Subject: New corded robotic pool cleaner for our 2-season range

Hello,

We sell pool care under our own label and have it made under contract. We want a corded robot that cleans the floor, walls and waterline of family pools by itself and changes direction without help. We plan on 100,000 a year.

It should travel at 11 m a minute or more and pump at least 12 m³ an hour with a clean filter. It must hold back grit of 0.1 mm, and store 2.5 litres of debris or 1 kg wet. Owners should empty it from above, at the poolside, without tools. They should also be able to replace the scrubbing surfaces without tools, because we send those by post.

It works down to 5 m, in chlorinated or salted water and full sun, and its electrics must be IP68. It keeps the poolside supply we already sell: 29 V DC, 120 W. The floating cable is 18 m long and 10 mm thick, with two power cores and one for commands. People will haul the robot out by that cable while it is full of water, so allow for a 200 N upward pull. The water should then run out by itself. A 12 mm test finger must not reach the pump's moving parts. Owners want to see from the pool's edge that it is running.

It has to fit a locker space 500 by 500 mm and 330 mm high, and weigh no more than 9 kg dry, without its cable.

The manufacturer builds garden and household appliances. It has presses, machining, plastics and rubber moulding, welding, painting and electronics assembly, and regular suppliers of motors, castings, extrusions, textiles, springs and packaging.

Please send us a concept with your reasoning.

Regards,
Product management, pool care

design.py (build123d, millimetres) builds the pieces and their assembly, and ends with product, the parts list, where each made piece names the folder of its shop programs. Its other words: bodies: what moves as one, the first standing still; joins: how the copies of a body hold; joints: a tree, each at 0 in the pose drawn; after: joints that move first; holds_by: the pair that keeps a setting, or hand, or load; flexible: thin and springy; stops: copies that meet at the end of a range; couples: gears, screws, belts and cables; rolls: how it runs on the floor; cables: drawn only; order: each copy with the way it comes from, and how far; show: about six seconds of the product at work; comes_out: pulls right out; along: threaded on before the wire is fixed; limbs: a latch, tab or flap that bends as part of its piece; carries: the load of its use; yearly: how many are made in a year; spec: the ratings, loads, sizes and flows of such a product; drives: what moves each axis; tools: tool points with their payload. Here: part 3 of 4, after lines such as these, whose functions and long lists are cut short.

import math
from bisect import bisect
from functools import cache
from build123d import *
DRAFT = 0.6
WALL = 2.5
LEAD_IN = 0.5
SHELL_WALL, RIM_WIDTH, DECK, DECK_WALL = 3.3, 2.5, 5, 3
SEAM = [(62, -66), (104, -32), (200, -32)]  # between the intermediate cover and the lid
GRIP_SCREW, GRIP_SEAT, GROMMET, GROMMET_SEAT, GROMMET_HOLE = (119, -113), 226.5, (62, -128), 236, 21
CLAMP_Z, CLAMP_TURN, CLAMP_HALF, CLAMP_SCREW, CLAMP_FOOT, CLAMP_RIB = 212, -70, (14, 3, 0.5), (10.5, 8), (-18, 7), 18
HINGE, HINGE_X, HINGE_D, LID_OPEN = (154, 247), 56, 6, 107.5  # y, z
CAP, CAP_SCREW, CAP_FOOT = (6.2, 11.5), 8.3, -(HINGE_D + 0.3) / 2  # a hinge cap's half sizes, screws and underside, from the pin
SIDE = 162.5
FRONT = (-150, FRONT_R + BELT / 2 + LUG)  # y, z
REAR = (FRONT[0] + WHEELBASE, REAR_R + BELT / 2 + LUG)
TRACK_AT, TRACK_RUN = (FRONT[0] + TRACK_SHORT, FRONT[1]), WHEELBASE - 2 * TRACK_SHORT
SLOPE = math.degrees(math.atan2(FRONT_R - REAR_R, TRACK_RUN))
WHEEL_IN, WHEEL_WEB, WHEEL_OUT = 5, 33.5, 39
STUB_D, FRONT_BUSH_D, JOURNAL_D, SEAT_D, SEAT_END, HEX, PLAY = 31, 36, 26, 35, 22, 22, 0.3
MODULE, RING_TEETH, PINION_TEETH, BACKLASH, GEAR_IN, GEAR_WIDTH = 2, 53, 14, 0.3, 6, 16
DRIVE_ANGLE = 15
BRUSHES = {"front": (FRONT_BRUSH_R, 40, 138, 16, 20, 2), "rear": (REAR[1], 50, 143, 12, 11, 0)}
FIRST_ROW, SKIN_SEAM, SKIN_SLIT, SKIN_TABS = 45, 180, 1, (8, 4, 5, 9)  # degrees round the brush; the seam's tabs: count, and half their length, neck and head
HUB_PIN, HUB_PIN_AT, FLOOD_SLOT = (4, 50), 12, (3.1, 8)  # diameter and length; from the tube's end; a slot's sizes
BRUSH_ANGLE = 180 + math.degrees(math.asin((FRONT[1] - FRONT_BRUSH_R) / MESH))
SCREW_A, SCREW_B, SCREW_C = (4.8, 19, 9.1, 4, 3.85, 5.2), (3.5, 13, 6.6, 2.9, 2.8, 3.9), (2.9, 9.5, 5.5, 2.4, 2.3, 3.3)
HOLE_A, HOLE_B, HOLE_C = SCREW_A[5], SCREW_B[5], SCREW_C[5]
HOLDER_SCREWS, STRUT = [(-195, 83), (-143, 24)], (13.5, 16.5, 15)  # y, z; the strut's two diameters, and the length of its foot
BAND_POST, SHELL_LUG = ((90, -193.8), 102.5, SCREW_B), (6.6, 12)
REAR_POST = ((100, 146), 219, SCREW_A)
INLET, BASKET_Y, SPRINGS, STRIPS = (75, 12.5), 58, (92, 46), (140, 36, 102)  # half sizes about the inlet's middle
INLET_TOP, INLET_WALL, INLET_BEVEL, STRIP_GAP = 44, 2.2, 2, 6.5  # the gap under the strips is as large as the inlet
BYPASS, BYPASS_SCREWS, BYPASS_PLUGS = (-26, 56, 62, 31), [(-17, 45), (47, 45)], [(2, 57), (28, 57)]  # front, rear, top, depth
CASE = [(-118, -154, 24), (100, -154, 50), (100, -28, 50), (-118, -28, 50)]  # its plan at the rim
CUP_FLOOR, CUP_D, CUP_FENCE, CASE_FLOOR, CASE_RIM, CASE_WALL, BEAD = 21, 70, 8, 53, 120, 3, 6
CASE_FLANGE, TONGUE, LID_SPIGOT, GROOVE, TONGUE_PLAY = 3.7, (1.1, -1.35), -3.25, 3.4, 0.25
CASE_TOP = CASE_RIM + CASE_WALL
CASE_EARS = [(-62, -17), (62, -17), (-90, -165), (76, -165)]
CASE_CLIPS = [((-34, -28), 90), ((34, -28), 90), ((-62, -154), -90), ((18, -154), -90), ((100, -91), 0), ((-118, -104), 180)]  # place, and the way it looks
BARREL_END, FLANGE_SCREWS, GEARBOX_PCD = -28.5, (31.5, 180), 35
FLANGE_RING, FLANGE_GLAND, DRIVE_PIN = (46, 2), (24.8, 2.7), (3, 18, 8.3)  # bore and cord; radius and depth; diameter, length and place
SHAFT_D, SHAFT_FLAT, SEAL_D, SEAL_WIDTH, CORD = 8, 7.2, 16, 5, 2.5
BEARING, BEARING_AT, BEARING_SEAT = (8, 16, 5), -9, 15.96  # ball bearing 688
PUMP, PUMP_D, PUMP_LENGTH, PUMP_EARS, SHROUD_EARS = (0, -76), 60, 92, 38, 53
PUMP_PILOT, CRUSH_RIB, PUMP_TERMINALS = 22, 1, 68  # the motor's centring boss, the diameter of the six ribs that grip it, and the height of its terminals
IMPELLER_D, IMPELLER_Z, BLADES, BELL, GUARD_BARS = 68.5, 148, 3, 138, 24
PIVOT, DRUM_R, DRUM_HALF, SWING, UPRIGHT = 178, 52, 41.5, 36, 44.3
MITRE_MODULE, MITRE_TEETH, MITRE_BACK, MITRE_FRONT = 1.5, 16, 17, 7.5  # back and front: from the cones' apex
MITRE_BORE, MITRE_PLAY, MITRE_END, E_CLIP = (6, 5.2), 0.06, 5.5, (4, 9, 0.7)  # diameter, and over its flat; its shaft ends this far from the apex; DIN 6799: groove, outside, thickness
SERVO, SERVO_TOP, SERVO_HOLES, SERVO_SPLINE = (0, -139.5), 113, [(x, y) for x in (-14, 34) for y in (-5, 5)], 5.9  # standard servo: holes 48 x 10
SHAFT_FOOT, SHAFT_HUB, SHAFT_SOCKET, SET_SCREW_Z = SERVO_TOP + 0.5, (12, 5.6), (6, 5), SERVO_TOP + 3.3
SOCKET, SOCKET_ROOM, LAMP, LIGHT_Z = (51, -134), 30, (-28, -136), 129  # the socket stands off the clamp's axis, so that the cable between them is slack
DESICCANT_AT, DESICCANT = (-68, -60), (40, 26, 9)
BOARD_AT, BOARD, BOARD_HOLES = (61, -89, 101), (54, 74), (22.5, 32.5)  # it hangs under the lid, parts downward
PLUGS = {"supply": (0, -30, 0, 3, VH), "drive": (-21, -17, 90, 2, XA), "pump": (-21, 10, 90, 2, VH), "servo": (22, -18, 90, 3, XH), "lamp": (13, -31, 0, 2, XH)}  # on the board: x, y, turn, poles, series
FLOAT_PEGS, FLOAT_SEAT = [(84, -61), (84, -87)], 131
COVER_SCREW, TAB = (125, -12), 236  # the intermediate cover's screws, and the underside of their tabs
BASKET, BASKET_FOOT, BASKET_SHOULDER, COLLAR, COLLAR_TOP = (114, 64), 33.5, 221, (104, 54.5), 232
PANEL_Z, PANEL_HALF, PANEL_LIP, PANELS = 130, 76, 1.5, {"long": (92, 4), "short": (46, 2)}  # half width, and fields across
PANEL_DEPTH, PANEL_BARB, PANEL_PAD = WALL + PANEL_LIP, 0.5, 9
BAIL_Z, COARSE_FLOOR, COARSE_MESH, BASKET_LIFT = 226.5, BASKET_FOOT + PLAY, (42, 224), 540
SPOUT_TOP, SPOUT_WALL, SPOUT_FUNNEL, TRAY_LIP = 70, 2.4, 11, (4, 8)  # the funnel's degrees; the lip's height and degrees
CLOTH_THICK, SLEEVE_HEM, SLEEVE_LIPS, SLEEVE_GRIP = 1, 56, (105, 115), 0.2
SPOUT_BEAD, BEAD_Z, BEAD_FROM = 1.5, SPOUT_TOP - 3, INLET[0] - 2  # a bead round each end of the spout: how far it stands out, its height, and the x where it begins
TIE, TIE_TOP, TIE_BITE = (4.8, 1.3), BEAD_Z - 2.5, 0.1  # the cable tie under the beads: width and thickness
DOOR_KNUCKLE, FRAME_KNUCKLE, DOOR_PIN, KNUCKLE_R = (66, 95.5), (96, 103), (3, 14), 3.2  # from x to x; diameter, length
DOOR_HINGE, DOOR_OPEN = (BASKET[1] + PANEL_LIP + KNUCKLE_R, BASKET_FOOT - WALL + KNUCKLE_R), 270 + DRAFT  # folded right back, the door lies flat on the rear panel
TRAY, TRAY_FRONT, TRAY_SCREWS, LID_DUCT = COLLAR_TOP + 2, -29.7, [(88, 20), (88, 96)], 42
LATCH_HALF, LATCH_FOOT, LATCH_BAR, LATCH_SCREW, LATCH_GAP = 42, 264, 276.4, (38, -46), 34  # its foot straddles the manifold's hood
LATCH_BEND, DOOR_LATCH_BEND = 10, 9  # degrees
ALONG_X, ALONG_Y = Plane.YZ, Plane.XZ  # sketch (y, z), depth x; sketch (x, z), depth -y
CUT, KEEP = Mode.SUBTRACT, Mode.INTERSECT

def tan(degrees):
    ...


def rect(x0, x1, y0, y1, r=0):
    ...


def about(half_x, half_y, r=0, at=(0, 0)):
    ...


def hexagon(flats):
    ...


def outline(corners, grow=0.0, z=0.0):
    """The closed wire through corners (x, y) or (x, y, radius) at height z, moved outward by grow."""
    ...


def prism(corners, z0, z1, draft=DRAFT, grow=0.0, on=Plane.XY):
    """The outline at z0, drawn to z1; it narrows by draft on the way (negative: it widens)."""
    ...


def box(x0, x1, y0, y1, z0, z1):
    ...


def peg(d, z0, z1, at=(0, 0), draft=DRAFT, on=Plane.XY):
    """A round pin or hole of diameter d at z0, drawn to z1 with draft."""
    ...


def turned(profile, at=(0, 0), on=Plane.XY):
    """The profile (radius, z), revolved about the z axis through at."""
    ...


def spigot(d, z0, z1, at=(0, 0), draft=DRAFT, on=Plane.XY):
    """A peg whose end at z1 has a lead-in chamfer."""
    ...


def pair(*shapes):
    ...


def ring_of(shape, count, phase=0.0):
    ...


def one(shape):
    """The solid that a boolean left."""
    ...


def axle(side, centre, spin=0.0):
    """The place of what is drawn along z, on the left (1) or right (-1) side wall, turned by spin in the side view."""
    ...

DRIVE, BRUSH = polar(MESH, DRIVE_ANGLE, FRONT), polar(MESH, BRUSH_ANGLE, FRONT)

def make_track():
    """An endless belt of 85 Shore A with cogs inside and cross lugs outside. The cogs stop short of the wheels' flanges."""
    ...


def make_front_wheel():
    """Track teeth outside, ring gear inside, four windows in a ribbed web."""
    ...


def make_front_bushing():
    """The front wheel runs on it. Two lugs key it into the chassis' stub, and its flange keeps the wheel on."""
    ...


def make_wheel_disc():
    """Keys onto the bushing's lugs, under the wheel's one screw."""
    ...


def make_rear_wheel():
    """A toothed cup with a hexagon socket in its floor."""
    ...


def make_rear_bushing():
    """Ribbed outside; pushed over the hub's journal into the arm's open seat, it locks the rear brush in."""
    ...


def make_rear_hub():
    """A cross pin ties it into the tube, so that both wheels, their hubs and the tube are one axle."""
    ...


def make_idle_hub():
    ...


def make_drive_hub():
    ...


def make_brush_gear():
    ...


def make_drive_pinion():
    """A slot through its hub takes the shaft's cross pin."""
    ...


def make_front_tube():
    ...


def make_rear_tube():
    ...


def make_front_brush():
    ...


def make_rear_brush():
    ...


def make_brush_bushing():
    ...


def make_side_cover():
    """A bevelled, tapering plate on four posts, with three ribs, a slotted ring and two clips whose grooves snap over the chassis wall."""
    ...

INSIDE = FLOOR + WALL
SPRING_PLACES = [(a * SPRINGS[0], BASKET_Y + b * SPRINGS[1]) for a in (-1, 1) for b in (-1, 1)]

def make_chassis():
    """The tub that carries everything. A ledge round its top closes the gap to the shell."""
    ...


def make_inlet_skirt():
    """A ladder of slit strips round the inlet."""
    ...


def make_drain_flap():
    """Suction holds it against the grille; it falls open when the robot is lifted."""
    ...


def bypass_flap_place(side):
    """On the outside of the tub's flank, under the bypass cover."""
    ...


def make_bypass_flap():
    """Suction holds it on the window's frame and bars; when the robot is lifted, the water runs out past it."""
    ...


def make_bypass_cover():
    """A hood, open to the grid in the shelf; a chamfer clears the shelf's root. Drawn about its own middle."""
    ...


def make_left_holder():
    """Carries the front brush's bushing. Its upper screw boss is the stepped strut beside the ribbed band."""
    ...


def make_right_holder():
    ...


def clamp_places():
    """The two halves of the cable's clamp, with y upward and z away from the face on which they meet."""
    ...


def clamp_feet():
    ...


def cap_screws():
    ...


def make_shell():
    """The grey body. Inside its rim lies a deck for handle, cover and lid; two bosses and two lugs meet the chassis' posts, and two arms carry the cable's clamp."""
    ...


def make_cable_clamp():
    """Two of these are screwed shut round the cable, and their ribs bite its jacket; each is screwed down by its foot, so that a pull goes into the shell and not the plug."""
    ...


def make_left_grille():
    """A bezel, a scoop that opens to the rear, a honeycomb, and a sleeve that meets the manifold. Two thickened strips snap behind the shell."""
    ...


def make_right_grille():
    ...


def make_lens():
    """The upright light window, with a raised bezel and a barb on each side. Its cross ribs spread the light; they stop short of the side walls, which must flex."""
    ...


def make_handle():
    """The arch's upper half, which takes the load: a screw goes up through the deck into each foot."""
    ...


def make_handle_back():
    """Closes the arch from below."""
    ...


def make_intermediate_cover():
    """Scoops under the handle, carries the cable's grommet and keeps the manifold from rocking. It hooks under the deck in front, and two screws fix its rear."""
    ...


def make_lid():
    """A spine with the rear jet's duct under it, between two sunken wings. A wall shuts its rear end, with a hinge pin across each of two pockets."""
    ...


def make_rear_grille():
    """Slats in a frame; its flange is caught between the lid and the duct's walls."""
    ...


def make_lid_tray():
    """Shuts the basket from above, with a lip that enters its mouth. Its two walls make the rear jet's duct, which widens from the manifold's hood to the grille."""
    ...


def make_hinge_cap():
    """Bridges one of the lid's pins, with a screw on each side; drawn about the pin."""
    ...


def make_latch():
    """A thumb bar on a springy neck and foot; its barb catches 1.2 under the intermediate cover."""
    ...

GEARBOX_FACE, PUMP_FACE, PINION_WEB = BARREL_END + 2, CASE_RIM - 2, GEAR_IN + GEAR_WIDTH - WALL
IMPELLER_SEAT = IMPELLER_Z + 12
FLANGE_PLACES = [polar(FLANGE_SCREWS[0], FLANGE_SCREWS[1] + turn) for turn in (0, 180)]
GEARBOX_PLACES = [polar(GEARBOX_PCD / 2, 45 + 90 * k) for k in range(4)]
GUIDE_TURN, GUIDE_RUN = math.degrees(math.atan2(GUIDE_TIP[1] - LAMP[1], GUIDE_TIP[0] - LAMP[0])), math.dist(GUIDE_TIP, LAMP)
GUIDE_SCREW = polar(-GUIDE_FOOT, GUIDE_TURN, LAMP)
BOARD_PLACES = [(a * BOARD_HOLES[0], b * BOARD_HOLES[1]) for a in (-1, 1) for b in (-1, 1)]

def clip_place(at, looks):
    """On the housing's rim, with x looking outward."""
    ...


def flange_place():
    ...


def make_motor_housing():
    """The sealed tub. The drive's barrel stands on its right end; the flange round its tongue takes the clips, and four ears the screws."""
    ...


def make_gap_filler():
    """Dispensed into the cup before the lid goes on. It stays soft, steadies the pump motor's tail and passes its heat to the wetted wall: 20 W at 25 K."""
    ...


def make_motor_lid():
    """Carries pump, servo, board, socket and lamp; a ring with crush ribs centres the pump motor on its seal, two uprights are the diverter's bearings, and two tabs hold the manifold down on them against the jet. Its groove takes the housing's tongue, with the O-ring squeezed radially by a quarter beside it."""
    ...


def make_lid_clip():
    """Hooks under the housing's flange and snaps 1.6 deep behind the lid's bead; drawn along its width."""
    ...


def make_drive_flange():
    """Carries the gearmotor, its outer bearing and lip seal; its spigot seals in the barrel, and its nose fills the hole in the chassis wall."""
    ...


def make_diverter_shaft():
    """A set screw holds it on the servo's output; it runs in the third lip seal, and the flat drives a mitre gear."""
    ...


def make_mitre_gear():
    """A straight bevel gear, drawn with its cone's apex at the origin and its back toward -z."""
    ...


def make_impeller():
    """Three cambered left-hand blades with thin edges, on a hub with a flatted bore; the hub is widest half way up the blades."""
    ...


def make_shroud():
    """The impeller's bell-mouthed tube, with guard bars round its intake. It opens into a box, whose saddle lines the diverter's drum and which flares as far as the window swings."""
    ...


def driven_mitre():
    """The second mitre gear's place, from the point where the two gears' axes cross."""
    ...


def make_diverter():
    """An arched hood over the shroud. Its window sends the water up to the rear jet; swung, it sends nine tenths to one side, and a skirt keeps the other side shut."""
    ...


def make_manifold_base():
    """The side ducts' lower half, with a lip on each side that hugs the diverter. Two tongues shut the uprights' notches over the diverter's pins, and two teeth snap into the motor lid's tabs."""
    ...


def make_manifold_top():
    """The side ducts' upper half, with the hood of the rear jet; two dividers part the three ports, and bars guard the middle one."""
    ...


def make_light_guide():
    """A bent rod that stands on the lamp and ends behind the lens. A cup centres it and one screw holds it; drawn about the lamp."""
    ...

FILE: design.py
def make_float():
    """Closed-cell foam, pushed onto two pegs of the motor lid; drawn about the point between them."""
    (_, first), (_, second) = FLOAT_PEGS
    with BuildPart() as block:
        with BuildSketch():
            with Locations((23, 0)):
                RectangleRounded(78, 64, 10)
        extrude(amount=52, taper=2)
        fillet(block.edges().group_by(Axis.Z)[-1], 5)
        add([peg(8.2, 0, 17, (0, hand * (first - second) / 2)) for hand in (-1, 1)], mode=CUT)
    return block.part


def make_control_board():
    with BuildPart() as board:
        with BuildSketch():
            RectangleRounded(*BOARD, 3)
            with Locations(*BOARD_PLACES):
                Circle(1.6, mode=CUT)
            for x, y, turn, poles, (pitch, *_, hole) in PLUGS.values():
                with Locations(Pos(x, y) * Rot(Z=turn)), GridLocations(pitch, 0, poles, 1):
                    Circle(hole / 2, mode=CUT)
        extrude(amount=1.6)
    return board.part


# ---------------------------------------------------------------- filter basket
def basket_wall(inset=0.0, top=BASKET_SHOULDER):
    return prism(about(*BASKET, 10), BASKET_FOOT, top, DRAFT, -inset)


def basket_room(inset):
    return one(basket_wall(inset, BASKET_SHOULDER - inset).fuse(prism(about(*COLLAR, 8), BASKET_SHOULDER - inset, COLLAR_TOP, DRAFT, -inset)))


def panel_place(turn):
    """The middle of a window of the basket, on the wall's inner face, with z looking inward; turn 0 is the left side."""
    out = BASKET[turn % 2] - WALL - (PANEL_Z - BASKET_FOOT) * tan(DRAFT)
    return Rot(Z=90 * turn) * Plane((out, 0, PANEL_Z), (0, -1, 0), (-1, 0, -tan(DRAFT))).location


def panel_kind(turn):
    return ("short", "long")[turn % 2]


def knuckle(x0, x1, *corners):
    """A round lug of the door's hinge, from x0 to x1; corners (y, z) lead on from its top, by way of its root."""
    y, z = DOOR_HINGE
    return prism([(y + KNUCKLE_R, z - KNUCKLE_R, 2.8), (y + KNUCKLE_R, z + KNUCKLE_R, 2.8), *corners], x0, x1, 0, on=ALONG_X)


def make_basket_frame():
    """Four windows for the panels, a shoulder for the folded handle, and a collar that meets the lid."""
    y, z = DOOR_HINGE
    with BuildPart() as frame:
        add([basket_wall(), prism(about(*COLLAR, 8), BASKET_SHOULDER, COLLAR_TOP)])
        add([*pair(knuckle(*FRAME_KNUCKLE, (y - 0.5, z + KNUCKLE_R), (BASKET[1] - 1, z + 5), (BASKET[1] - 1, BASKET_FOOT), (y - KNUCKLE_R, BASKET_FOOT), (y - KNUCKLE_R, z - KNUCKLE_R, 2.2))),
             prism([(-BASKET[1] + 1, 44), (-BASKET[1] - 1.3, 44), (-BASKET[1] - 1.3, 43.4), (1 - BASKET[1], 39)], -6, 6, 0, on=ALONG_X)])
        add([basket_room(WALL), *(panel_place(turn) * prism(about(PANELS[panel_kind(turn)][0], PANEL_HALF, 2), 1, -PANEL_DEPTH, 0) for turn in range(4))], mode=CUT)
        add([peg(4.3, -60, 60, (0, BAIL_Z), 0, ALONG_Y), *pair(peg(DOOR_PIN[0], *FRAME_KNUCKLE, DOOR_HINGE, 0, ALONG_X))], mode=CUT)
    return frame.part


def panel(kind):
    """A ribbed frame, moulded onto its mesh. It goes into the window from inside, so that the flow presses its flange onto the wall; four barbs keep it in, and thumb pads push it out."""
    half, fields = PANELS[kind]
    ribs, catch = [half * (2 * k / fields - 1) for k in range(1, fields)], -WALL - 0.15
    barb = [(PANEL_HALF - 1, catch), (PANEL_HALF + PANEL_BARB, catch), (PANEL_HALF + PANEL_BARB, catch - 0.25), (PANEL_HALF - 0.2, -PANEL_DEPTH), (PANEL_HALF - 1, -PANEL_DEPTH)]
    with BuildPart() as frame:
        add([prism(about(half + 2.5, PANEL_HALF + 2.5, 3), 0, PANEL_LIP, 0), prism(about(half - 0.15, PANEL_HALF - 0.15, 2), 0, -PANEL_DEPTH)])
        add([prism([(hand * y, z) for y, z in barb], x - 6, x + 6, 0, on=ALONG_X) for hand in (-1, 1) for x in (half / fields - half, half - half / fields)])
        add([prism(about(half - 2.3, PANEL_HALF - 2.3, 1), -PANEL_DEPTH, -1.2), prism(about(half - 5, PANEL_HALF - 5, 2), -1.2, PANEL_LIP, 0)], mode=CUT)
        add([prism(rib, -PANEL_DEPTH, PANEL_LIP, 0) for rib in (about(half - 2, 1), *(about(1, PANEL_HALF - 2, at=(x, 0)) for x in ribs))])
        add([one(peg(2 * PANEL_PAD, -0.8, PANEL_LIP, (x, PANEL_HALF - 4), 0) & prism(about(half, PANEL_HALF), -1, 2, 0)) for x in ribs[::2]])
        add(panel_mesh(kind), mode=CUT)
    return frame.part


def panel_mesh(kind):
    return prism(about(PANELS[kind][0] - 2.6, PANEL_HALF - 2.6), -1.2, -0.8, 0)


def make_long_panel():
    return panel("long")


def make_short_panel():
    return panel("short")


def make_long_mesh():
    return panel_mesh("long")


def make_short_mesh():
    return panel_mesh("short")


def spout(wall=0.0):
    """The way through the door: a funnel that finds the chassis' inlet, and a shoulder that the suction presses onto its rim."""
    funnel = prism(about(*INLET, 3), INLET_TOP + wall, BASKET_FOOT - WALL, -SPOUT_FUNNEL, INLET_WALL + 0.2 + wall * (1 - tan(SPOUT_FUNNEL)))
    return one(funnel.fuse(prism(about(*INLET, 3), INLET_TOP, SPOUT_TOP, DRAFT, PLAY + wall)))


def round_spout(*levels):
    """The outlines that lie this far outside the spout, at each (distance, z)."""
    return [outline(about(*INLET, 3), PLAY + SPOUT_WALL - (z - INLET_TOP) * tan(DRAFT) + out, z) for out, z in levels]


def spout_bead():
    """Keeps the sleeve's tie from riding up at the spout's left end, where it pulls round the corners."""
    ring = Solid.make_loft(round_spout((-SPOUT_BEAD, BEAD_Z - 1), (SPOUT_BEAD, BEAD_Z), (SPOUT_BEAD, BEAD_Z + 1.5), (LEAD_IN, SPOUT_TOP)), ruled=True)
    return one(ring & box(BEAD_FROM, BASKET[0], -BASKET[1], BASKET[1], INLET_TOP, SPOUT_TOP))


def make_basket_door():
    """The basket's floor. Its spout sits on the chassis' inlet; it is latched at the front, and swings freely once it is let go, so that its hinge cannot be forced."""
    bottom, (y, z) = BASKET_FOOT - WALL, DOOR_HINGE
    with BuildPart() as door:
        add([prism(about(*BASKET, 10), bottom, BASKET_FOOT, 0), one(basket_wall(WALL + PLAY, BASKET_FOOT + 3) - basket_wall(WALL + PLAY + 1.6, BASKET_FOOT + 3)), spout(SPOUT_WALL), *pair(spout_bead())])
        add([prism(rect(-11, 11, -BASKET[1] - 1.7, 1 - BASKET[1]), bottom, BASKET_FOOT, 0), prism(rect(-11, 11, -BASKET[1] - 1.7, -BASKET[1] - 0.1), BASKET_FOOT, 49),
             *pair(knuckle(*DOOR_KNUCKLE, (y - KNUCKLE_R, z + KNUCKLE_R, 2.8), (y - KNUCKLE_R, BASKET_FOOT), (BASKET[1] - 1, BASKET_FOOT), (BASKET[1] - 1, bottom)))])
        add([spout(), box(-6.5, 6.5, -70, -BASKET[1], 38.5, 44.25), *pair(peg(DOOR_PIN[0] + 0.2, DOOR_KNUCKLE[1], DOOR_KNUCKLE[1] - 7, DOOR_HINGE, 0, ALONG_X))], mode=CUT)
    return door.part


def sleeve(thick=0.0, past=0.0):
    """The room in the cloth sleeve, or its outside, run on by past at both ends."""
    tight = thick - SLEEVE_GRIP
    hem = round_spout((tight, SLEEVE_HEM - past), (tight, TIE_TOP), (tight + SPOUT_BEAD, BEAD_Z), (tight + SPOUT_BEAD, SPOUT_TOP))
    lips = lambda z: outline(about(INLET[0] + 1.5, 0.6, 0.5), thick, z)
    return Solid.make_loft([*hem, lips(SLEEVE_LIPS[0]), lips(SLEEVE_LIPS[1] + past)], ruled=True)


def make_cloth_flap():
    """A sleeve whose elastic hem goes over the spout's beads, and is tied under them. The flow parts its lips, and the water above presses them shut. It is shaped on a pad, not sewn"""
    with BuildPart() as flap:
        add(sleeve(CLOTH_THICK))
        add(sleeve(), mode=CUT)
    return flap.part


def make_basket_handle():
    """A bail that folds onto the basket's shoulder; it swings over to either side, so that no stop can be forced."""
    inner, reach, low = COLLAR[1] + 0.5, COLLAR[0] + 1, BAIL_Z - BASKET_SHOULDER
    with BuildPart() as bail:
        add([prism(rect(-20, reach + 4.4, -inner - 4.4, inner + 4.4, 12), BASKET_SHOULDER, COLLAR_TOP), prism(about(low + 2, inner + 6.5), BASKET_SHOULDER, COLLAR_TOP)])
        add([prism(rect(-40, reach, -inner, inner, 8), BASKET_SHOULDER, COLLAR_TOP, -DRAFT), *(peg(4, hand * 50, hand * 65, (0, BAIL_Z), 0, ALONG_Y) for hand in (-1, 1))], mode=CUT)
        add(prism([(-low, BASKET_SHOULDER, low - 0.01), (150, BASKET_SHOULDER), (150, COLLAR_TOP), (-low, COLLAR_TOP, low - 0.01)], -70, 70, 0, on=ALONG_Y), mode=KEEP)
    return bail.part


def coarse_wall(inset):
    return prism(about(COLLAR[0] - 3.5, COLLAR[1] - 3.5, 8), TRAY, COARSE_FLOOR, 1.2, -inset)


def coarse_windows(turn, reach=120):
    """The windows in one side of the coarse basket; turn 0 is the left side."""
    spans = ((-38, 38),) if turn % 2 == 0 else ((-88, -31), (-27, 27), (31, 88))
    return [Rot(Z=90 * turn) * prism(rect(a, b, z0, z1, 2), reach, COLLAR[turn % 2] - 14, 0, on=ALONG_X) for a, b in spans for z0, z1 in ((48, 130), (134, 218))]


def make_coarse_basket():
    """Nests in the collar and reaches down to the door, round the spout; its cage is moulded onto a sleeve of coarse mesh."""
    with BuildPart() as cage:
        add([coarse_wall(0), prism(about(*COLLAR, 8), COLLAR_TOP, TRAY, 0)])
        add([coarse_wall(2.2), *(w for turn in range(4) for w in coarse_windows(turn))], mode=CUT)
        add(one(coarse_wall(1.8) & box(-120, 120, -70, 70, *COARSE_MESH)), mode=CUT)
    return cage.part


def make_coarse_mesh():
    return one(one(coarse_wall(1.8) - coarse_wall(2.2)) & box(-120, 120, -70, 70, *COARSE_MESH))


# ---------------------------------------------------------------- bought parts, to their catalogue sizes
def screw(d, length, head, high, point):
    with BuildPart() as part:
        add(turned([(0, -length), (d / 2 - point / 2, -length), (d / 2, point - length), (d / 2, 0), (head / 2, 0), (head / 2, 0.55 * high), (head / 3, high), (0, high)]))
        add(ring_of(prism(about(head / 4, d / 12), high, 0.45 * high, 0), 4)[:2], mode=CUT)
    return part.part


def make_screw_a():
    return screw(*SCREW_A[:4], 3.8)


def make_screw_b():
    return screw(*SCREW_B[:4], 2.8)


def make_screw_c():
    return screw(*SCREW_C[:4], 2.3)


def make_machine_screw():
    return screw(4, 10, 8, 3.1, 0.5)


def tube(outside, inside, z0, z1):
    return turned([(inside / 2, z0), (outside / 2, z0), (outside / 2, z1), (inside / 2, z1)])


def make_bearing_outer():
    return tube(BEARING[1], 11, 0, BEARING[2])


def make_bearing_inner():
    return tube(10.6, BEARING[0], 0, BEARING[2])


def make_lip_seal():
    return turned([(3.7, 1), (4.4, 0), (8.12, 0), (8.12, SEAL_WIDTH), (6.8, SEAL_WIDTH), (6.8, 1.3), (5.2, 1.3), (5, 4), (3.7, 3.6)])


def o_ring(inside, cord):
    return Solid.make_torus((inside + cord) / 2, cord / 2)


def make_flange_ring():
    return o_ring(*FLANGE_RING)


def make_socket_ring():
    return o_ring(18, 2)


def make_screw_ring():
    return o_ring(4, 1)


def make_main_ring():
    path = outline(CASE, (TONGUE[1] + LID_SPIGOT) / 2)
    return Solid.sweep(Face(Wire.make_circle(CORD / 2, Plane(path @ 0, z_dir=path % 0))), path)


def make_gearmotor():
    """A 42 mm planetary gearbox on a brushed motor; z = 0 is its flat face, with four M4 holes on 35."""
    with BuildPart() as motor:
        add(turned([(0, -98), (7, -98), (7, -96), (20, -96), (20, -38), (21, -38), (21, 0), (0, 0)]))
        add([box(x - 0.4, x + 0.4, -2.4, 2.4, -102, -96) for x in (-12, 12)])
        add([peg(SHAFT_D + 0.1, 0, -15, draft=0), *(peg(4, 0, -10, at, 0) for at in GEARBOX_PLACES)], mode=CUT)
    return motor.part


def make_drive_shaft():
    """The gearmotor's long stainless shaft, 8 g6, cross-drilled and with an M4 hole in its end."""
    pin, _, at = DRIVE_PIN
    with BuildPart() as shaft:
        add(spigot(SHAFT_D - 0.02, GEARBOX_FACE - 14.9, PINION_WEB, draft=0))
        add([peg(4, PINION_WEB, PINION_WEB - 9, draft=0), peg(pin + 0.04, -SHAFT_D, SHAFT_D, (0, at), 0, ALONG_X)], mode=CUT)
    return shaft.part


def make_drive_pin():
    return peg(DRIVE_PIN[0], 0, DRIVE_PIN[1], draft=0)

def make_hub_pin():
    return spigot(HUB_PIN[0], 0, HUB_PIN[1], draft=0)


def pump_can():
    r, pilot = PUMP_D / 2, PUMP_PILOT / 2
    return turned([(0, -PUMP_LENGTH), (r - 3, -PUMP_LENGTH), (r, 3 - PUMP_LENGTH), (r, 0), (pilot, 0), (pilot, 1.7), (pilot - 0.3, 2), (0, 2)])


def make_pump_motor():
    """A 60 mm brushed motor with a centring boss and a two-eared front flange; z = 0 is that flange's face."""
    z = PUMP_TERMINALS - PUMP_FACE
    with BuildPart() as motor:
        add([pump_can(), prism(about(PUMP_EARS + 5, 6, 5), 0, -3, 0)])
        add([box(PUMP_D / 2 - 1, PUMP_D / 2 + 3, y - 2.4, y + 2.4, z - 0.4, z + 0.4) for y in (-3.5, 3.5)])
        add([peg(SHAFT_D + 0.1, 2, -20, draft=0), *pair(peg(HOLE_B, 0, -3, (PUMP_EARS, 0), 0))], mode=CUT)
    return motor.part


def make_pump_shaft():
    """The pump motor's 8 mm stainless shaft, with an M4 hole in its end; its chamfer and its flat's ramp spare the seal's lip."""
    flat = SHAFT_FLAT - SHAFT_D / 2
    with BuildPart() as shaft:
        add(spigot(SHAFT_D, PUMP_FACE - 19.9, IMPELLER_SEAT, draft=0))
        add([peg(4, IMPELLER_SEAT, IMPELLER_SEAT - 10, draft=0), prism([(flat, IMPELLER_SEAT), (flat, IMPELLER_Z - 1), (SHAFT_D, IMPELLER_Z - 10), (SHAFT_D, IMPELLER_SEAT)], -5, 5, 0, on=ALONG_Y)], mode=CUT)
    return shaft.part


def make_servo():
    """A low-profile servo, 40 x 20 x 26; z = 0 is its top."""
    with BuildPart() as servo:
        add([prism(rect(-10, 30, -10, 10, 1.5), 0, -26, 0), prism(rect(-17.5, 37.5, -9, 9, 1.5), -4.5, -7, 0)])
        add([peg(6.1, 0, -5, draft=0), *(peg(4.2, -4, -8, at, 0) for at in SERVO_HOLES)], mode=CUT)
    return servo.part


def make_servo_output():
    return spigot(SERVO_SPLINE, -4.9, 5.3, draft=0)


def make_e_clip():
    groove, outside, thick = E_CLIP
    return one(tube(outside, groove, 0, thick) - box(0, outside, -1.65, 1.65, 0, thick))


def make_set_screw():
    return spigot(3, 0, -3, draft=0)


def make_socket():
    """A three-pole bulkhead socket: M16 x 1.5 through the lid, M16 x 1 for the plug's ring nut."""
    with BuildPart() as socket:
        add(turned([(0, -13), (8, -13), (8, 0), (8.8, 0), (8.8, 1.6), (11.5, 1.6), (11.5, 0), (13, 0), (13, 4), (8, 4), (8, 14), (6, 14), (6, 6), (0, 6)]))
        add([peg(1.6, -13, -16, (x, 0), 0) for x in (-4, 0, 4)])
    return socket.part


def make_socket_nut():
    return prism(hexagon(24), 0, 8, 0) - peg(16, 0, 8, draft=0)


def make_cable_plug():
    """Moulded onto the cable; its ring nut passes through the grommet's hole."""
    with BuildPart() as plug:
        add(turned([(0, 5), (10, 5), (10, 19), (8.5, 19), (7, 34), (0, 34)]))
        add([tube(16, 11.8, 5, 14), peg(11.8, 5, 6.2, draft=0)], mode=CUT)
    return plug.part


def make_grommet():
    return turned([(4.95, -4.2), (12, -4.2), (12.5, -2.2), (GROMMET_HOLE / 2, -2.2), (GROMMET_HOLE / 2, 0), (13.5, 0), (13, 3), (8, 7), (4.95, 7)])


def make_lamp():
    """A sealed panel lamp, M8 x 0.75, with a groove for its O-ring under the head; z = 0 is the panel's face."""
    with BuildPart() as lamp:
        add(turned([(0, -9), (4, -9), (4, 0.8), (5.25, 0.8), (5.25, 0), (6, 0), (6, 3), (3.5, 3), (3.5, 5.6, 2.4), (0, 5.6)]))
        add([peg(0.8, -9, -12, (x, 0), 0) for x in (-1, 1)])
    return lamp.part


def make_lamp_ring():
    return o_ring(8, 1)


def make_lamp_nut():
    return prism(hexagon(13), 0, 4, 0) - peg(8, 0, 4, draft=0)


def connector(name):
    """A keyed header with its plug in it."""
    *_, poles, (pitch, depth, high, _) = PLUGS[name]
    return prism(about(poles * pitch / 2 + 0.3, depth / 2), 0, high, 0).fuse(box(-1.5, 1.5, -depth / 2 - 1, 0, 3, high))


def make_supply_connector():
    return connector("supply")


def make_drive_connector():
    return connector("drive")


def make_motor_connector():
    return connector("pump")


def make_servo_connector():
    return connector("servo")


def make_lamp_connector():
    return connector("lamp")


def make_desiccant():
    with BuildPart() as bag:
        with BuildSketch():
            RectangleRounded(*DESICCANT[:2], 3)
        extrude(amount=DESICCANT[2])
        fillet(bag.edges().group_by(Axis.Z)[-1], 2.5)
    return bag.part


def make_cable_tie():
    """Drawn tight round the sleeve's hem, with its tail cut off."""
    width, thick = TIE
    inner, end = CLOTH_THICK - SLEEVE_GRIP - TIE_BITE, INLET[0] + PLAY + SPOUT_WALL + SPOUT_BEAD
    band = lambda out: Solid.make_loft(round_spout((out, TIE_TOP - width), (out, TIE_TOP)), ruled=True)
    with BuildPart() as tie:
        add([band(inner + thick), prism(rect(end, end + 5.5, -4, 4, 1), TIE_TOP + thick, TIE_TOP - width - thick, 0)])
        add(band(inner), mode=CUT)
    return tie.part


def make_basket_spring():
    return tube(16, 14.3, 0, BASKET_FOOT - WALL - INSIDE)


def knurled_pin(d, length):
    """A stainless pin with a straight knurl on its outer half, drawn as it sits in the plastic; the knurl really stands 0.15 proud"""
    with BuildPart() as pin:
        add(spigot(d, length, 0, draft=0))
        add(ring_of(box(d / 2 - 0.2, d / 2 + 0.04, -0.15, 0.15, length / 2 + 0.3, length), 16))
    return pin.part


def make_handle_pin():
    return knurled_pin(4, 10)


def make_door_pin():
    return knurled_pin(*DOOR_PIN)


# ---------------------------------------------------------------- places
def facing(at, way):
    """At that point, with z looking that way."""
    return Plane(at, z_dir=way).location


UP, DOWN, FORWARD, BACK = (0, 0, 1), (0, 0, -1), (0, -1, 0), (0, 1, 0)
SIDES = (1, -1)
WHEEL_SPIN, REAR_SPIN = 180 - SLOPE, -SLOPE  # a groove of each wheel meets the cog at its end of the track


def meshed(angle):
    """The spin of a pinion that stands at this angle inside the ring gear."""
    return angle + (WHEEL_SPIN - angle) % (360 / RING_TEETH) * RING_TEETH / PINION_TEETH


def across(centre, spin=0.0):
    return Pos(-SIDE) * axle(1, centre, spin)


def board_place():
    return Pos(BOARD_AT) * Rot(Y=180)


def plug_place(name):
    x, y, turn, *_ = PLUGS[name]
    return board_place() * Pos(x, y, 1.6) * Rot(Z=turn)


if __name__ == "__main__":
    here, basket, pump = Location(), Pos(0, BASKET_Y), Pos(*PUMP)
    brush_spin, pinion_spin = meshed(BRUSH_ANGLE), meshed(DRIVE_ANGLE)
    mirrored = lambda at: [at, (-at[0], *at[1:])]
    screw_a, screw_b, screw_c, machine_screw = make_screw_a(), make_screw_b(), make_screw_c(), make_machine_screw()
    track, front_wheel, front_bushing, wheel_disc, rear_wheel = make_track(), make_front_wheel(), make_front_bushing(), make_wheel_disc(), make_rear_wheel()
    rear_bushing, rear_hub, brush_bushing, side_cover = make_rear_bushing(), make_rear_hub(), make_brush_bushing(), make_side_cover()
    bypass_cover, bypass_flap, hinge_cap, lid_clip, mitre_gear, block = make_bypass_cover(), make_bypass_flap(), make_hinge_cap(), make_lid_clip(), make_mitre_gear(), make_float()
    long_panel, short_panel, long_mesh, short_mesh = make_long_panel(), make_short_panel(), make_long_mesh(), make_short_mesh()
    lip_seal, screw_ring, spring, handle_pin, door_pin = make_lip_seal(), make_screw_ring(), make_basket_spring(), make_handle_pin(), make_door_pin()
    hub_pin, e_clip, cable_clamp = make_hub_pin(), make_e_clip(), make_cable_clamp()
    disc_z, bypass_y = WHEEL_WEB + 2 * WALL + PLAY, (BYPASS[0] + BYPASS[1]) / 2
    flange, pinion_place, mitres = flange_place(), axle(-1, DRIVE, pinion_spin), [Pos(*SERVO, PIVOT), Pos(*SERVO, PIVOT) * driven_mitre()]
    assembly = Compound(children=[
        here * make_chassis(),  # Chassis-1
        here * make_inlet_skirt(),  # Inlet skirt-1
        here * make_drain_flap(),  # Drain flap-1
        *[bypass_flap_place(side) * bypass_flap for side in SIDES],  # Bypass flap
        *[Plane((side * SIDE, bypass_y, 0), (0, side, 0), (side, 0, 0)).location * bypass_cover for side in SIDES],  # Bypass cover
        *[axle(side, at) * Pos(Z=BYPASS[3]) * screw_b for side in SIDES for at in BYPASS_SCREWS],  # Bypass screw
        *[Pos(*at, INSIDE) * spring for at in SPRING_PLACES],  # Basket spring
        *[axle(side, TRACK_AT, -SLOPE) * track for side in SIDES],  # Track
        *[axle(side, FRONT, WHEEL_SPIN) * front_wheel for side in SIDES],  # Front wheel
        *[axle(side, FRONT) * front_bushing for side in SIDES],  # Front bushing
        *[axle(side, FRONT) * Pos(Z=disc_z) * wheel_disc for side in SIDES],  # Wheel disc
        *[axle(side, FRONT) * Pos(Z=disc_z + WALL) * screw_a for side in SIDES],  # Front wheel screw
        *[axle(side, REAR, REAR_SPIN) * rear_wheel for side in SIDES],  # Rear wheel
        *[axle(side, REAR, REAR_SPIN) * Pos(Z=WHEEL_OUT + WALL) * screw_a for side in SIDES],  # Rear wheel screw
        *[axle(side, REAR) * rear_bushing for side in SIDES],  # Rear bushing
        *[axle(side, REAR, REAR_SPIN) * rear_hub for side in SIDES],  # Rear hub
        across(REAR, REAR_SPIN) * make_rear_tube(),  # Rear tube-1
        *[axle(side, REAR, REAR_SPIN) * facing((0, -HUB_PIN[1] / 2, BRUSHES["rear"][2] - SIDE - HUB_PIN_AT), BACK) * hub_pin for side in SIDES],  # Hub pin
        across(REAR, -90 - FIRST_ROW) * make_rear_brush(),  # Rear brush-1
        axle(1, BRUSH, brush_spin) * make_idle_hub(),  # Idle hub-1
        axle(-1, BRUSH, brush_spin) * make_drive_hub(),  # Drive hub-1
        across(BRUSH, brush_spin) * make_front_tube(),  # Front tube-1
        across(BRUSH, -12.5) * make_front_brush(),  # Front brush-1
        *[axle(side, BRUSH) * brush_bushing for side in SIDES],  # Brush bushing
        here * make_left_holder(),  # Left holder-1
        here * make_right_holder(),  # Right holder-1
        *[axle(side, at) * screw_b for side in SIDES for at in HOLDER_SCREWS],  # Holder screw
        axle(-1, BRUSH, brush_spin) * make_brush_gear(),  # Brush gear-1
        axle(-1, BRUSH) * Pos(Z=GEAR_IN + GEAR_WIDTH) * screw_b,  # Gear screw-1
        *[axle(side, TRACK_AT, -SLOPE) * side_cover for side in SIDES],  # Side cover
        here * make_motor_housing(),  # Motor housing-1
        *[Pos(*at, CASE_RIM) * screw_a for at in CASE_EARS],  # Unit screw
        board_place() * make_control_board(),  # Control board-1
        *[board_place() * Pos(*at, 1.6) * screw_c for at in BOARD_PLACES],  # Board screw
        plug_place("supply") * make_supply_connector(),  # Supply connector-1
        plug_place("drive") * make_drive_connector(),  # Drive connector-1
        plug_place("pump") * make_motor_connector(),  # Motor connector-1
        plug_place("servo") * make_servo_connector(),  # Servo connector-1
        plug_place("lamp") * make_lamp_connector(),  # Lamp connector-1
        Pos(*DESICCANT_AT, CASE_FLOOR + CASE_WALL) * make_desiccant(),  # Desiccant-1
        here * make_gap_filler(),  # Gap filler-1
        flange * make_drive_flange(),  # Drive flange-1
        flange * Pos(Z=BARREL_END - FLANGE_GLAND[1] / 2) * make_flange_ring(),  # Flange ring-1
        *[flange * Pos(*at, BARREL_END + 3) * screw_b for at in FLANGE_PLACES],  # Flange screw
        flange * Pos(Z=GEARBOX_FACE) * make_gearmotor(),  # Gearmotor-1
        pinion_place * make_drive_shaft(),  # Drive shaft-1
        *[flange * Pos(*at, GEARBOX_FACE + 2.4) * screw_ring for at in GEARBOX_PLACES],  # Screw ring
        *[flange * Pos(*at, GEARBOX_FACE + 2.8) * machine_screw for at in GEARBOX_PLACES],  # Gearbox screw
        flange * Pos(Z=BEARING_AT) * make_bearing_outer(),  # Bearing outer-1
        flange * Pos(Z=BEARING_AT) * make_bearing_inner(),  # Bearing inner-1
        flange * Pos(Z=WALL - SEAL_WIDTH) * lip_seal,  # Lip seal-1
        *[Pos(*at, CASE_RIM) * lip_seal for at in (PUMP, SERVO)],  # Lip seal
        pinion_place * facing((-DRIVE_PIN[1] / 2, 0, DRIVE_PIN[2]), (1, 0, 0)) * make_drive_pin(),  # Drive pin-1
        pinion_place * make_drive_pinion(),  # Drive pinion-1
        pinion_place * Pos(Z=GEAR_IN + GEAR_WIDTH) * machine_screw,  # Pinion screw-1
        here * make_motor_lid(),  # Motor lid-1
        Pos(Z=CASE_RIM + GROOVE / 2) * make_main_ring(),  # Main ring-1
        *[clip_place(*clip) * Rot(X=90) * lid_clip for clip in CASE_CLIPS],  # Lid clip
        pump * Pos(Z=PUMP_FACE) * make_pump_motor(),  # Pump motor-1
        pump * make_pump_shaft(),  # Pump shaft-1
        *[pump * facing(at, DOWN) * screw_b for at in mirrored((PUMP_EARS, 0, PUMP_FACE - 3))],  # Pump screw
        pump * make_impeller(),  # Impeller-1
        pump * Pos(Z=IMPELLER_SEAT + WALL) * machine_screw,  # Impeller screw-1
        pump * make_shroud(),  # Shroud-1
        *[pump * Pos(at) * screw_b for at in mirrored((SHROUD_EARS, 0, BELL + WALL))],  # Shroud screw
        Pos(*SERVO, SERVO_TOP) * make_servo(),  # Servo-1
        Pos(*SERVO, SERVO_TOP) * make_servo_output(),  # Servo output-1
        *[Pos(*SERVO) * facing((*at, SERVO_TOP - 7), DOWN) * screw_c for at in SERVO_HOLES],  # Servo screw
        Pos(*SERVO) * make_diverter_shaft(),  # Diverter shaft-1
        facing((SERVO_SPLINE / 2 + 3, SERVO[1], SET_SCREW_Z), (1, 0, 0)) * make_set_screw(),  # Set screw-1
        *[place * mitre_gear for place in mitres],  # Mitre gear
        *[place * Pos(Z=0.05 - MITRE_FRONT) * e_clip for place in mitres],  # Gear clip
        Pos(*PUMP, PIVOT) * make_diverter(),  # Diverter-1
        here * make_manifold_base(),  # Manifold base-1
        here * make_manifold_top(),  # Manifold top-1
        Pos(*LAMP, CASE_TOP) * make_lamp(),  # Lamp-1
        Pos(*LAMP, CASE_TOP + 0.4) * make_lamp_ring(),  # Lamp ring-1
        Pos(*LAMP, CASE_RIM - 4) * make_lamp_nut(),  # Lamp nut-1
        Pos(*LAMP) * Rot(Z=GUIDE_TURN) * make_light_guide(),  # Light guide-1
        Pos(*GUIDE_SCREW, LIGHT_Z + 3) * screw_c,  # Guide screw-1
        *[Pos(side * FLOAT_PEGS[0][0], (FLOAT_PEGS[0][1] + FLOAT_PEGS[1][1]) / 2, FLOAT_SEAT) * Rot(Z=90 - 90 * side) * block for side in SIDES],  # Float
        Pos(*SOCKET, CASE_TOP) * make_socket(),  # Socket-1
        Pos(*SOCKET, CASE_TOP + 0.8) * make_socket_ring(),  # Socket ring-1
        Pos(*SOCKET, CASE_RIM - 8) * make_socket_nut(),  # Socket nut-1
        Pos(*SOCKET, CASE_TOP) * make_cable_plug(),  # Cable plug-1
        here * make_shell(),  # Shell-1
        *[facing(at, DOWN) * screw_a for at in mirrored((*REAR_POST[0], REAR_POST[1] - WALL))],  # Shell screw
        *[facing(at, DOWN) * screw_b for at in mirrored((*BAND_POST[0], BAND_POST[1] - WALL))],  # Band screw
        *[place * cable_clamp for place in clamp_places()],  # Cable clamp
        *[place * Pos(*CLAMP_SCREW, CLAMP_HALF[1]) * screw_b for place in clamp_places()],  # Clamp screw
        *[Pos(*at, CLAMP_Z + CLAMP_HALF[1]) * screw_b for at in clamp_feet()],  # Anchor screw
        here * make_lens(),  # Lens-1
        here * make_left_grille(),  # Left grille-1
        here * make_right_grille(),  # Right grille-1
        here * make_handle(),  # Handle-1
        here * make_handle_back(),  # Handle back-1
        *[facing(at, DOWN) * screw_a for at in mirrored((*GRIP_SCREW, GRIP_SEAT))],  # Handle screw
        here * make_intermediate_cover(),  # Intermediate cover-1
        *[Pos(at) * screw_a for at in mirrored((*COVER_SCREW, TAB + DECK_WALL))],  # Cover screw
        Pos(*GROMMET, GROMMET_SEAT) * make_grommet(),  # Grommet-1
        here * make_lid(),  # Lid-1
        here * make_lid_tray(),  # Lid tray-1
        *[facing(spot, DOWN) * screw_b for at in TRAY_SCREWS for spot in mirrored((*at, TRAY))],  # Tray screw
        here * make_rear_grille(),  # Rear grille-1
        here * make_latch(),  # Latch-1
        *[facing(at, DOWN) * screw_c for at in mirrored((*LATCH_SCREW, LATCH_FOOT))],  # Latch screw
        *[Pos(at) * hinge_cap for at in mirrored((HINGE_X, *HINGE))],  # Hinge cap
        *[Pos(spot) * screw_c for at in cap_screws() for spot in mirrored((*at, HINGE[1] + CAP_FOOT + WALL))],  # Hinge screw
        basket * make_basket_frame(),  # Basket frame-1
        *[basket * panel_place(turn) * long_panel for turn in (1, 3)],  # Long panel
        *[basket * panel_place(turn) * long_mesh for turn in (1, 3)],  # Long mesh
        *[basket * panel_place(turn) * short_panel for turn in (0, 2)],  # Short panel
        *[basket * panel_place(turn) * short_mesh for turn in (0, 2)],  # Short mesh
        basket * make_basket_door(),  # Basket door-1
        *[basket * facing((side * (FRAME_KNUCKLE[1] - DOOR_PIN[1]), *DOOR_HINGE), (side, 0, 0)) * door_pin for side in SIDES],  # Door pin
        basket * make_cloth_flap(),  # Cloth flap-1
        basket * make_cable_tie(),  # Cable tie-1
        basket * make_basket_handle(),  # Basket handle-1
        *[basket * facing((0, hand * (COLLAR[1] - 3), BAIL_Z), (0, hand, 0)) * handle_pin for hand in SIDES],  # Handle pin
        basket * make_coarse_basket(),  # Coarse basket-1
        basket * make_coarse_mesh(),  # Coarse mesh-1
    ])


# ---------------------------------------------------------------- product
GREY, LIGHT, DARK, BLACK, YELLOW, WHITE = "#9b9b9d plastic", "#8f8e8f plastic", "#3d3f42 plastic", "#1d1d1f plastic", "#dcbb14 plastic", "#ecebe4 plastic"
POM, FILLED, PBT = "acetal (POM)", "PP-GF30", "PBT-GF30"  # bushings and gears are of plastics that do not swell in water
MADE = {  # material and finish
    "Chassis": ("ASA", DARK), "Inlet skirt": ("rubber EPDM", "black rubber"), "Drain flap": ("rubber EPDM", "black rubber"), "Bypass flap": ("rubber EPDM", "black rubber"), "Bypass cover": ("PP", DARK),
    "Track": ("TPE", LIGHT), "Front wheel": (POM, DARK), "Front bushing": ("HDPE", WHITE), "Wheel disc": (POM, DARK), "Rear wheel": (POM, DARK), "Rear bushing": ("HDPE", WHITE), "Rear hub": (POM, DARK),
    "Rear tube": ("PVC", DARK), "Front tube": ("PVC", DARK), "Rear brush": ("TPE", "#858486 plastic"), "Front brush": ("TPE", "#858486 plastic"),  # TPE stands for soft PVC
    "Idle hub": (POM, DARK), "Drive hub": (POM, DARK), "Brush bushing": ("HDPE", WHITE), "Left holder": (FILLED, DARK), "Right holder": (FILLED, DARK), "Brush gear": (PBT, WHITE), "Drive pinion": (PBT, WHITE),
    "Side cover": ("ASA", "#cdb41c plastic"), "Motor housing": (FILLED, BLACK), "Motor lid": (FILLED, BLACK), "Lid clip": (POM, WHITE), "Drive flange": (FILLED, BLACK), "Control board": ("FR4", "green"),
    "Impeller": ("PA6-GF30", BLACK), "Shroud": ("ABS", BLACK), "Diverter": (PBT, BLACK), "Diverter shaft": ("stainless steel 316", "stainless steel"), "Mitre gear": (PBT, WHITE),
    "Manifold base": ("ABS", BLACK), "Manifold top": ("ABS", BLACK), "Light guide": ("PC", "clear"), "Float": ("foam", "#d8d8d4 plastic"),
    "Shell": ("ASA", GREY), "Lens": ("PC", "clear"), "Left grille": ("ASA", YELLOW), "Right grille": ("ASA", YELLOW), "Handle": ("ASA", BLACK), "Handle back": ("ASA", BLACK), "Intermediate cover": ("ASA", "#2a2a2c plastic"),
    "Lid": ("ASA", "#2a2a2c plastic"), "Lid tray": ("ABS", BLACK), "Rear grille": ("ASA", BLACK), "Latch": (POM, YELLOW), "Hinge cap": (POM, BLACK), "Cable clamp": (FILLED, BLACK),
    "Basket frame": ("PP", WHITE), "Long panel": ("PP", BLACK), "Short panel": ("PP", BLACK), "Basket door": ("PP", WHITE), "Cloth flap": ("fabric", "black fabric"), "Basket handle": ("PP", WHITE), "Coarse basket": ("PP", BLACK)}
SCREWS = {"TAPPING 4.8x19": ["Front wheel", "Rear wheel", "Unit", "Shell", "Handle", "Cover"], "TAPPING 3.5x13": ["Bypass", "Holder", "Gear", "Flange", "Pump", "Shroud", "Tray", "Band", "Clamp", "Anchor"],
          "TAPPING 2.9x9.5": ["Board", "Servo", "Guide", "Latch", "Hinge"], "ISO7045 M4x10": ["Gearbox", "Pinion", "Impeller"], "ISO4026 M3x3": ["Set"]}  # all in A4 stainless steel; the machine screws and the set screw have a locking patch
GEARMOTOR, PUMP_MOTOR = "brushed gear motor 42 mm, 24 V 20 W, 30:1, 115 rpm, 1.2 N m", "brushed pump motor 60 mm, 24 V 90 W, 3.75 A, 2800 rpm, 0.23 N m, ball bearings"
SERVO_UNIT = "low-profile metal-gear servo with potentiometer, 5 V 3 W, 0.8 N m"


def unit(name, material, finish, grams, *threads):
    return {"bought": name, "material": material, "finish": finish, "grams": grams, **({"threads": list(threads)} if threads else {})}


def thread(male, d, pitch, z0, z1, at=(0, 0)):
    return {"male": male, "d": d, "pitch": pitch, "from": [*at, z0], "to": [*at, z1]}


def copies(name, count=2):
    return [f"{name}-{k + 1}" for k in range(count)]


def put(names, way=None, travel=40, **more):
    """A step of assembly; a name without a number is a piece's only copy."""
    names = [n if n[-1].isdigit() or n[0] == "@" else n + "-1" for n in ([names] if isinstance(names, str) else names)]
    return {"put": names, **({"from": way, "travel": travel} if way else {}), **more}


def group(name, *steps):
    return {"group": name, "steps": list(steps)}


def running_gear(k, side):
    """The steps that close one side: bushing, wheels with their track, screws and covers."""
    out = (side, 0, 0)
    return [put(f"Bypass cover-{k}", out), put([f"Bypass screw-{2 * k - 1}", f"Bypass screw-{2 * k}"], out), put(f"Rear bushing-{k}", out, 50),
            group(f"track {k}", put(f"Track-{k}"), put([f"Front wheel-{k}", f"Rear wheel-{k}"], out, 50)), put(f"@track {k}", out, 60),
            put(f"Front bushing-{k}", out, 50), put(f"Wheel disc-{k}", out), put([f"Front wheel screw-{k}", f"Rear wheel screw-{k}"], out), put(f"Side cover-{k}", out, 70)]


def hinge(name, moves, at, axis, on="frame", **more):
    return {"name": name, "type": "hinge", "on": on, "moves": moves, "at": at, "axis": axis, **more}


def lead(d, finish, *points):
    return {"d": d, "finish": finish, "through": [["frame", at, way] for at, way in points]}


def into_plug(name, pole):
    """The last point of a lead: up into that pole of a plug on the board."""
    pitch, _, high, _ = PLUGS[name][-1]
    return tuple((plug_place(name) * Pos(pole * pitch, 0, high)).position), UP


LEFT, RIGHT = (1, 0, 0), (-1, 0, 0)
RED_BLACK = ((-0.5, "red plastic"), (0.5, "black plastic"))
TAIL_X, LOOP_Z = -SIDE - GEARBOX_FACE + 102, CASE_FLOOR + CASE_WALL + 1.5
product = {
    "name": "Robotic pool cleaner",
    "yearly": 100000,
    "pieces": {
        **{name: {"folder": name.lower().replace(" ", "_"), "material": material, "finish": finish} for name, (material, finish) in MADE.items()},
        **{f"{name} screw": {"bought": size, "finish": "stainless steel"} for size, names in SCREWS.items() for name in names},
        "Gearmotor": unit(GEARMOTOR, "steel", "zinc steel", 560, *(thread(False, 4, 0.7, 0, -10, at) for at in GEARBOX_PLACES)),
        "Drive shaft": unit(GEARMOTOR, "stainless steel 316", "stainless steel", 24, thread(False, 4, 0.7, PINION_WEB, PINION_WEB - 9)),
        "Pump motor": unit(PUMP_MOTOR, "steel", "zinc steel", 1000),
        "Pump shaft": unit(PUMP_MOTOR, "stainless steel 316", "stainless steel", 24, thread(False, 4, 0.7, IMPELLER_SEAT, IMPELLER_SEAT - 10)),
        "Servo": unit(SERVO_UNIT, "ABS", BLACK, 44), "Servo output": unit(SERVO_UNIT, "brass", "brass", 2),
        "Drive pin": {"bought": "ISO2338 3x18", "finish": "stainless steel"}, "Hub pin": {"bought": "ISO2338 4x50", "finish": "stainless steel"}, "Gear clip": {"bought": "DIN6799 4", "finish": "stainless steel"},
        "Bearing outer": {"bought": "BEARING 688"}, "Bearing inner": {"bought": "BEARING 688"},
        "Lip seal": unit("shaft lip seal 8 x 16 x 5, FKM, stainless spring", "rubber FKM", "black rubber", 1),
        "Main ring": unit("O-ring 185 x 2.5 EPDM", "rubber EPDM", "black rubber", 4),
        "Flange ring": {"bought": "ORING 46x2"}, "Socket ring": {"bought": "ORING 18x2"}, "Screw ring": {"bought": "ORING 4x1"},
        "Socket": unit("three-pole bulkhead socket IP68, 30 V 8 A", "PA6-GF30", BLACK, 12, thread(True, 16, 1.5, 0, -13), thread(True, 16, 1, 4, 14)),
        "Socket nut": {"bought": "ISO4035 M16x1.5"},
        "Cable plug": unit("three-pole keyed cable plug IP68 with ring nut, 30 V 8 A", "PA6-GF30", BLACK, 18, thread(False, 16, 1, 5, 14)),
        "Grommet": unit("split cable grommet 10 x 21", "rubber EPDM", "black rubber", 4),
        "Lamp": unit("blue LED panel lamp M8, IP68, 3 V 20 mA", "PC", "#3070ff plastic", 2, thread(True, 8, 0.75, 0, -9)), "Lamp ring": {"bought": "ORING 8x1"}, "Lamp nut": {"bought": "ISO4035 M8x0.75"},
        "Supply connector": unit("JST VH header and plug, 3 poles, 10 A", "PA6", WHITE, 2), "Motor connector": unit("JST VH header and plug, 2 poles, 10 A", "PA6", WHITE, 2),
        "Drive connector": unit("JST XA header and plug, 2 poles, 3 A", "PA6", WHITE, 1), "Servo connector": unit("JST XH header and plug, 3 poles, 3 A", "PA6", WHITE, 1), "Lamp connector": unit("JST XH header and plug, 2 poles, 3 A", "PA6", WHITE, 1),
        "Desiccant": unit("silica gel bag 10 g", "paper", "#c9a66b paint", 10), "Gap filler": unit("two-part thermal gap filler 2 W/mK, cured in place", "silicone", "#d9a3a3 plastic", 40),
        "Basket spring": {"folder": "basket_spring", "material": "stainless steel 316", "finish": "stainless steel", "flexible": True},  # its end coil opens by 0.3 over its peg
        "Handle pin": unit("half-length knurled pin 4 x 10", "stainless steel 316", "stainless steel", 1), "Door pin": unit("half-length knurled pin 3 x 14", "stainless steel 316", "stainless steel", 0.8),
        "Cable tie": unit("cable tie 4.8 x 430, weather-proof polyamide, 220 N", "PA6", BLACK, 2.5),
        "Long mesh": unit("polyester filter mesh 70 um, cut to size", "fabric", "#e4e4e0 plastic", 4), "Short mesh": unit("polyester filter mesh 70 um, cut to size, narrow", "fabric", "#e4e4e0 plastic", 2),
        "Coarse mesh": unit("knitted polyester filter sleeve 400 um", "fabric", "#cfcfcb plastic", 10),
    },
    "bodies": {
        "frame": ["Chassis-1"],
        "pinion": ["Drive shaft-1", "Drive pin-1", "Drive pinion-1", "Pinion screw-1", "Bearing inner-1"],
        "left wheel": ["Front wheel-1"], "right wheel": ["Front wheel-2"],
        "rear axle": [*copies("Rear wheel"), *copies("Rear wheel screw"), *copies("Rear hub"), *copies("Hub pin"), "Rear tube-1", "Rear brush-1"],
        "front brush": ["Front tube-1", "Front brush-1", "Idle hub-1", "Drive hub-1", "Brush gear-1", "Gear screw-1"],
        "impeller": ["Pump shaft-1", "Impeller-1", "Impeller screw-1"],
        "servo shaft": ["Servo output-1", "Diverter shaft-1", "Set screw-1", "Mitre gear-1", "Gear clip-1"],
        "diverter": ["Diverter-1", "Mitre gear-2", "Gear clip-2"],
        "lid": ["Lid-1", "Lid tray-1", "Rear grille-1", "Latch-1", *copies("Tray screw", 4), *copies("Latch screw")],
        "basket": ["Basket frame-1", *(c for kind in ("Long", "Short") for part in ("panel", "mesh") for c in copies(f"{kind} {part}")), *copies("Door pin"), "Coarse basket-1", "Coarse mesh-1"],
        "door": ["Basket door-1", "Cloth flap-1", "Cable tie-1"],
        "bail": ["Basket handle-1", *copies("Handle pin")],
    },
    "joins": [
        *(["Chassis-1", c, "snap"] for c in ("Inlet skirt-1", "Drain flap-1", *copies("Bypass flap"), *copies("Side cover"))),
        *(["Chassis-1", c, "press"] for c in (*copies("Rear bushing"), *copies("Basket spring", 4))),
        ["Rear tube-1", "Rear brush-1", "press"], ["Front tube-1", "Front brush-1", "press"], *([f"Rear hub-{k}", f"Hub pin-{k}", "press"] for k in (1, 2)),  # the rear skin covers the pins
        ["Left holder-1", "Brush bushing-1", "press"], ["Right holder-1", "Brush bushing-2", "press"],  # the hubs and wheels shut all four bushings in
        ["Drive flange-1", "Bearing outer-1", "press"], ["Drive flange-1", "Lip seal-1", "press"], ["Drive shaft-1", "Bearing inner-1", "glue"],  # retaining compound
        *(["Motor lid-1", c, "press"] for c in ("Lip seal-2", "Lip seal-3", *copies("Float"))),
        *(["Motor lid-1", c, "snap"] for c in copies("Lid clip", 6)),
        *(["Control board-1", c, "solder"] for c in ("Supply connector-1", "Drive connector-1", "Motor connector-1", "Servo connector-1", "Lamp connector-1")), ["Motor housing-1", "Desiccant-1", "press"],
        ["Diverter shaft-1", "Gear clip-1", "snap"], ["Diverter-1", "Gear clip-2", "snap"],
        ["Motor lid-1", "Manifold base-1", "snap"],
        ["Manifold base-1", "Manifold top-1", "weld"], ["Handle-1", "Handle back-1", "weld"],  # ultrasonic
        *(["Shell-1", c, "snap"] for c in ("Lens-1", "Left grille-1", "Right grille-1")), ["Intermediate cover-1", "Grommet-1", "snap"],
        *(j for kind in ("Long", "Short") for k in (1, 2) for j in ([f"{kind} panel-{k}", f"{kind} mesh-{k}", "overmould"], ["Basket frame-1", f"{kind} panel-{k}", "snap"])),
        *(["Basket frame-1", c, "press"] for c in copies("Door pin")), ["Basket door-1", "Cloth flap-1", "press"], ["Cloth flap-1", "Cable tie-1", "clamp"],
        *(["Basket handle-1", c, "press"] for c in copies("Handle pin")), ["Coarse basket-1", "Coarse mesh-1", "overmould"], ["Basket frame-1", "Coarse basket-1", "rests"],
    ],

    "joints": [
        hinge("drive", "pinion", (-SIDE, *DRIVE), LEFT), hinge("right wheel", "right wheel", (-SIDE - 20, *FRONT), LEFT), hinge("left wheel", "left wheel", (SIDE + 20, *FRONT), LEFT),
        hinge("rear axle", "rear axle", (0, *REAR), LEFT), hinge("front brush", "front brush", (0, *BRUSH), LEFT),
        hinge("impeller", "impeller", (*PUMP, IMPELLER_Z), UP),  # anticlockwise from above: its left-hand blades lift the water, and their drag tightens its screw
        hinge("servo", "servo shaft", (*SERVO, SERVO_TOP), UP, range=[-SWING, SWING]), hinge("diverter", "diverter", (*PUMP, PIVOT), BACK, range=[-SWING, SWING]),
        hinge("lid", "lid", (0, *HINGE), RIGHT, range=[0, LID_OPEN], after={"latch": LATCH_BEND}, holds_by="hand"),
        {"name": "basket", "type": "slide", "on": "frame", "moves": "basket", "at": (0, BASKET_Y, PANEL_Z), "axis": UP, "range": [0, BASKET_LIFT], "comes_out": True, "after": {"latch": LATCH_BEND, "lid": LID_OPEN}, "holds_by": "hand"},
        hinge("bail", "bail", (0, BASKET_Y, BAIL_Z), FORWARD, on="basket", range=[0, 180], after={"latch": LATCH_BEND, "lid": LID_OPEN}, holds_by="hand"),
        hinge("door", "door", (0, BASKET_Y + DOOR_HINGE[0], DOOR_HINGE[1]), LEFT, on="basket", range=[0, DOOR_OPEN], after={"latch": LATCH_BEND, "lid": LID_OPEN, "basket": BASKET_LIFT, "door latch": DOOR_LATCH_BEND}, holds_by=["Basket door-1", "Basket frame-1"]),
    ],
    "limbs": [{"name": "latch", "of": "Latch-1", "box": [[-LATCH_HALF - 1, -68, LATCH_FOOT + WALL], [LATCH_HALF + 1, -62, 283]], "at": [0, SEAM[0][1] + 1.75, LATCH_FOOT + WALL], "axis": RIGHT, "range": [0, LATCH_BEND]},
              {"name": "door latch", "of": "Basket door-1", "box": [[-12, -BASKET[1] - 3, BASKET_FOOT + 0.5], [12, -BASKET[1], 50]], "at": [0, BASKET_Y - BASKET[1] - 1, BASKET_FOOT], "axis": LEFT, "range": [0, DOOR_LATCH_BEND]}],
    "stops": [{"joint": "lid", "at": 0, "between": ["Lid-1", "Shell-1"]}, {"joint": "lid", "at": LID_OPEN, "between": ["Lid-1", "Shell-1"]},
              *({"joint": "bail", "at": at, "between": ["Basket handle-1", "Basket frame-1"]} for at in (0, 180)),
              {"joint": "basket", "at": 0, "between": ["Basket door-1", "Chassis-1"]},
              {"joint": "door", "at": 0, "between": ["Basket door-1", "Basket frame-1"]}, {"joint": "door", "at": DOOR_OPEN, "between": ["Basket door-1", "Long panel-1"]}],
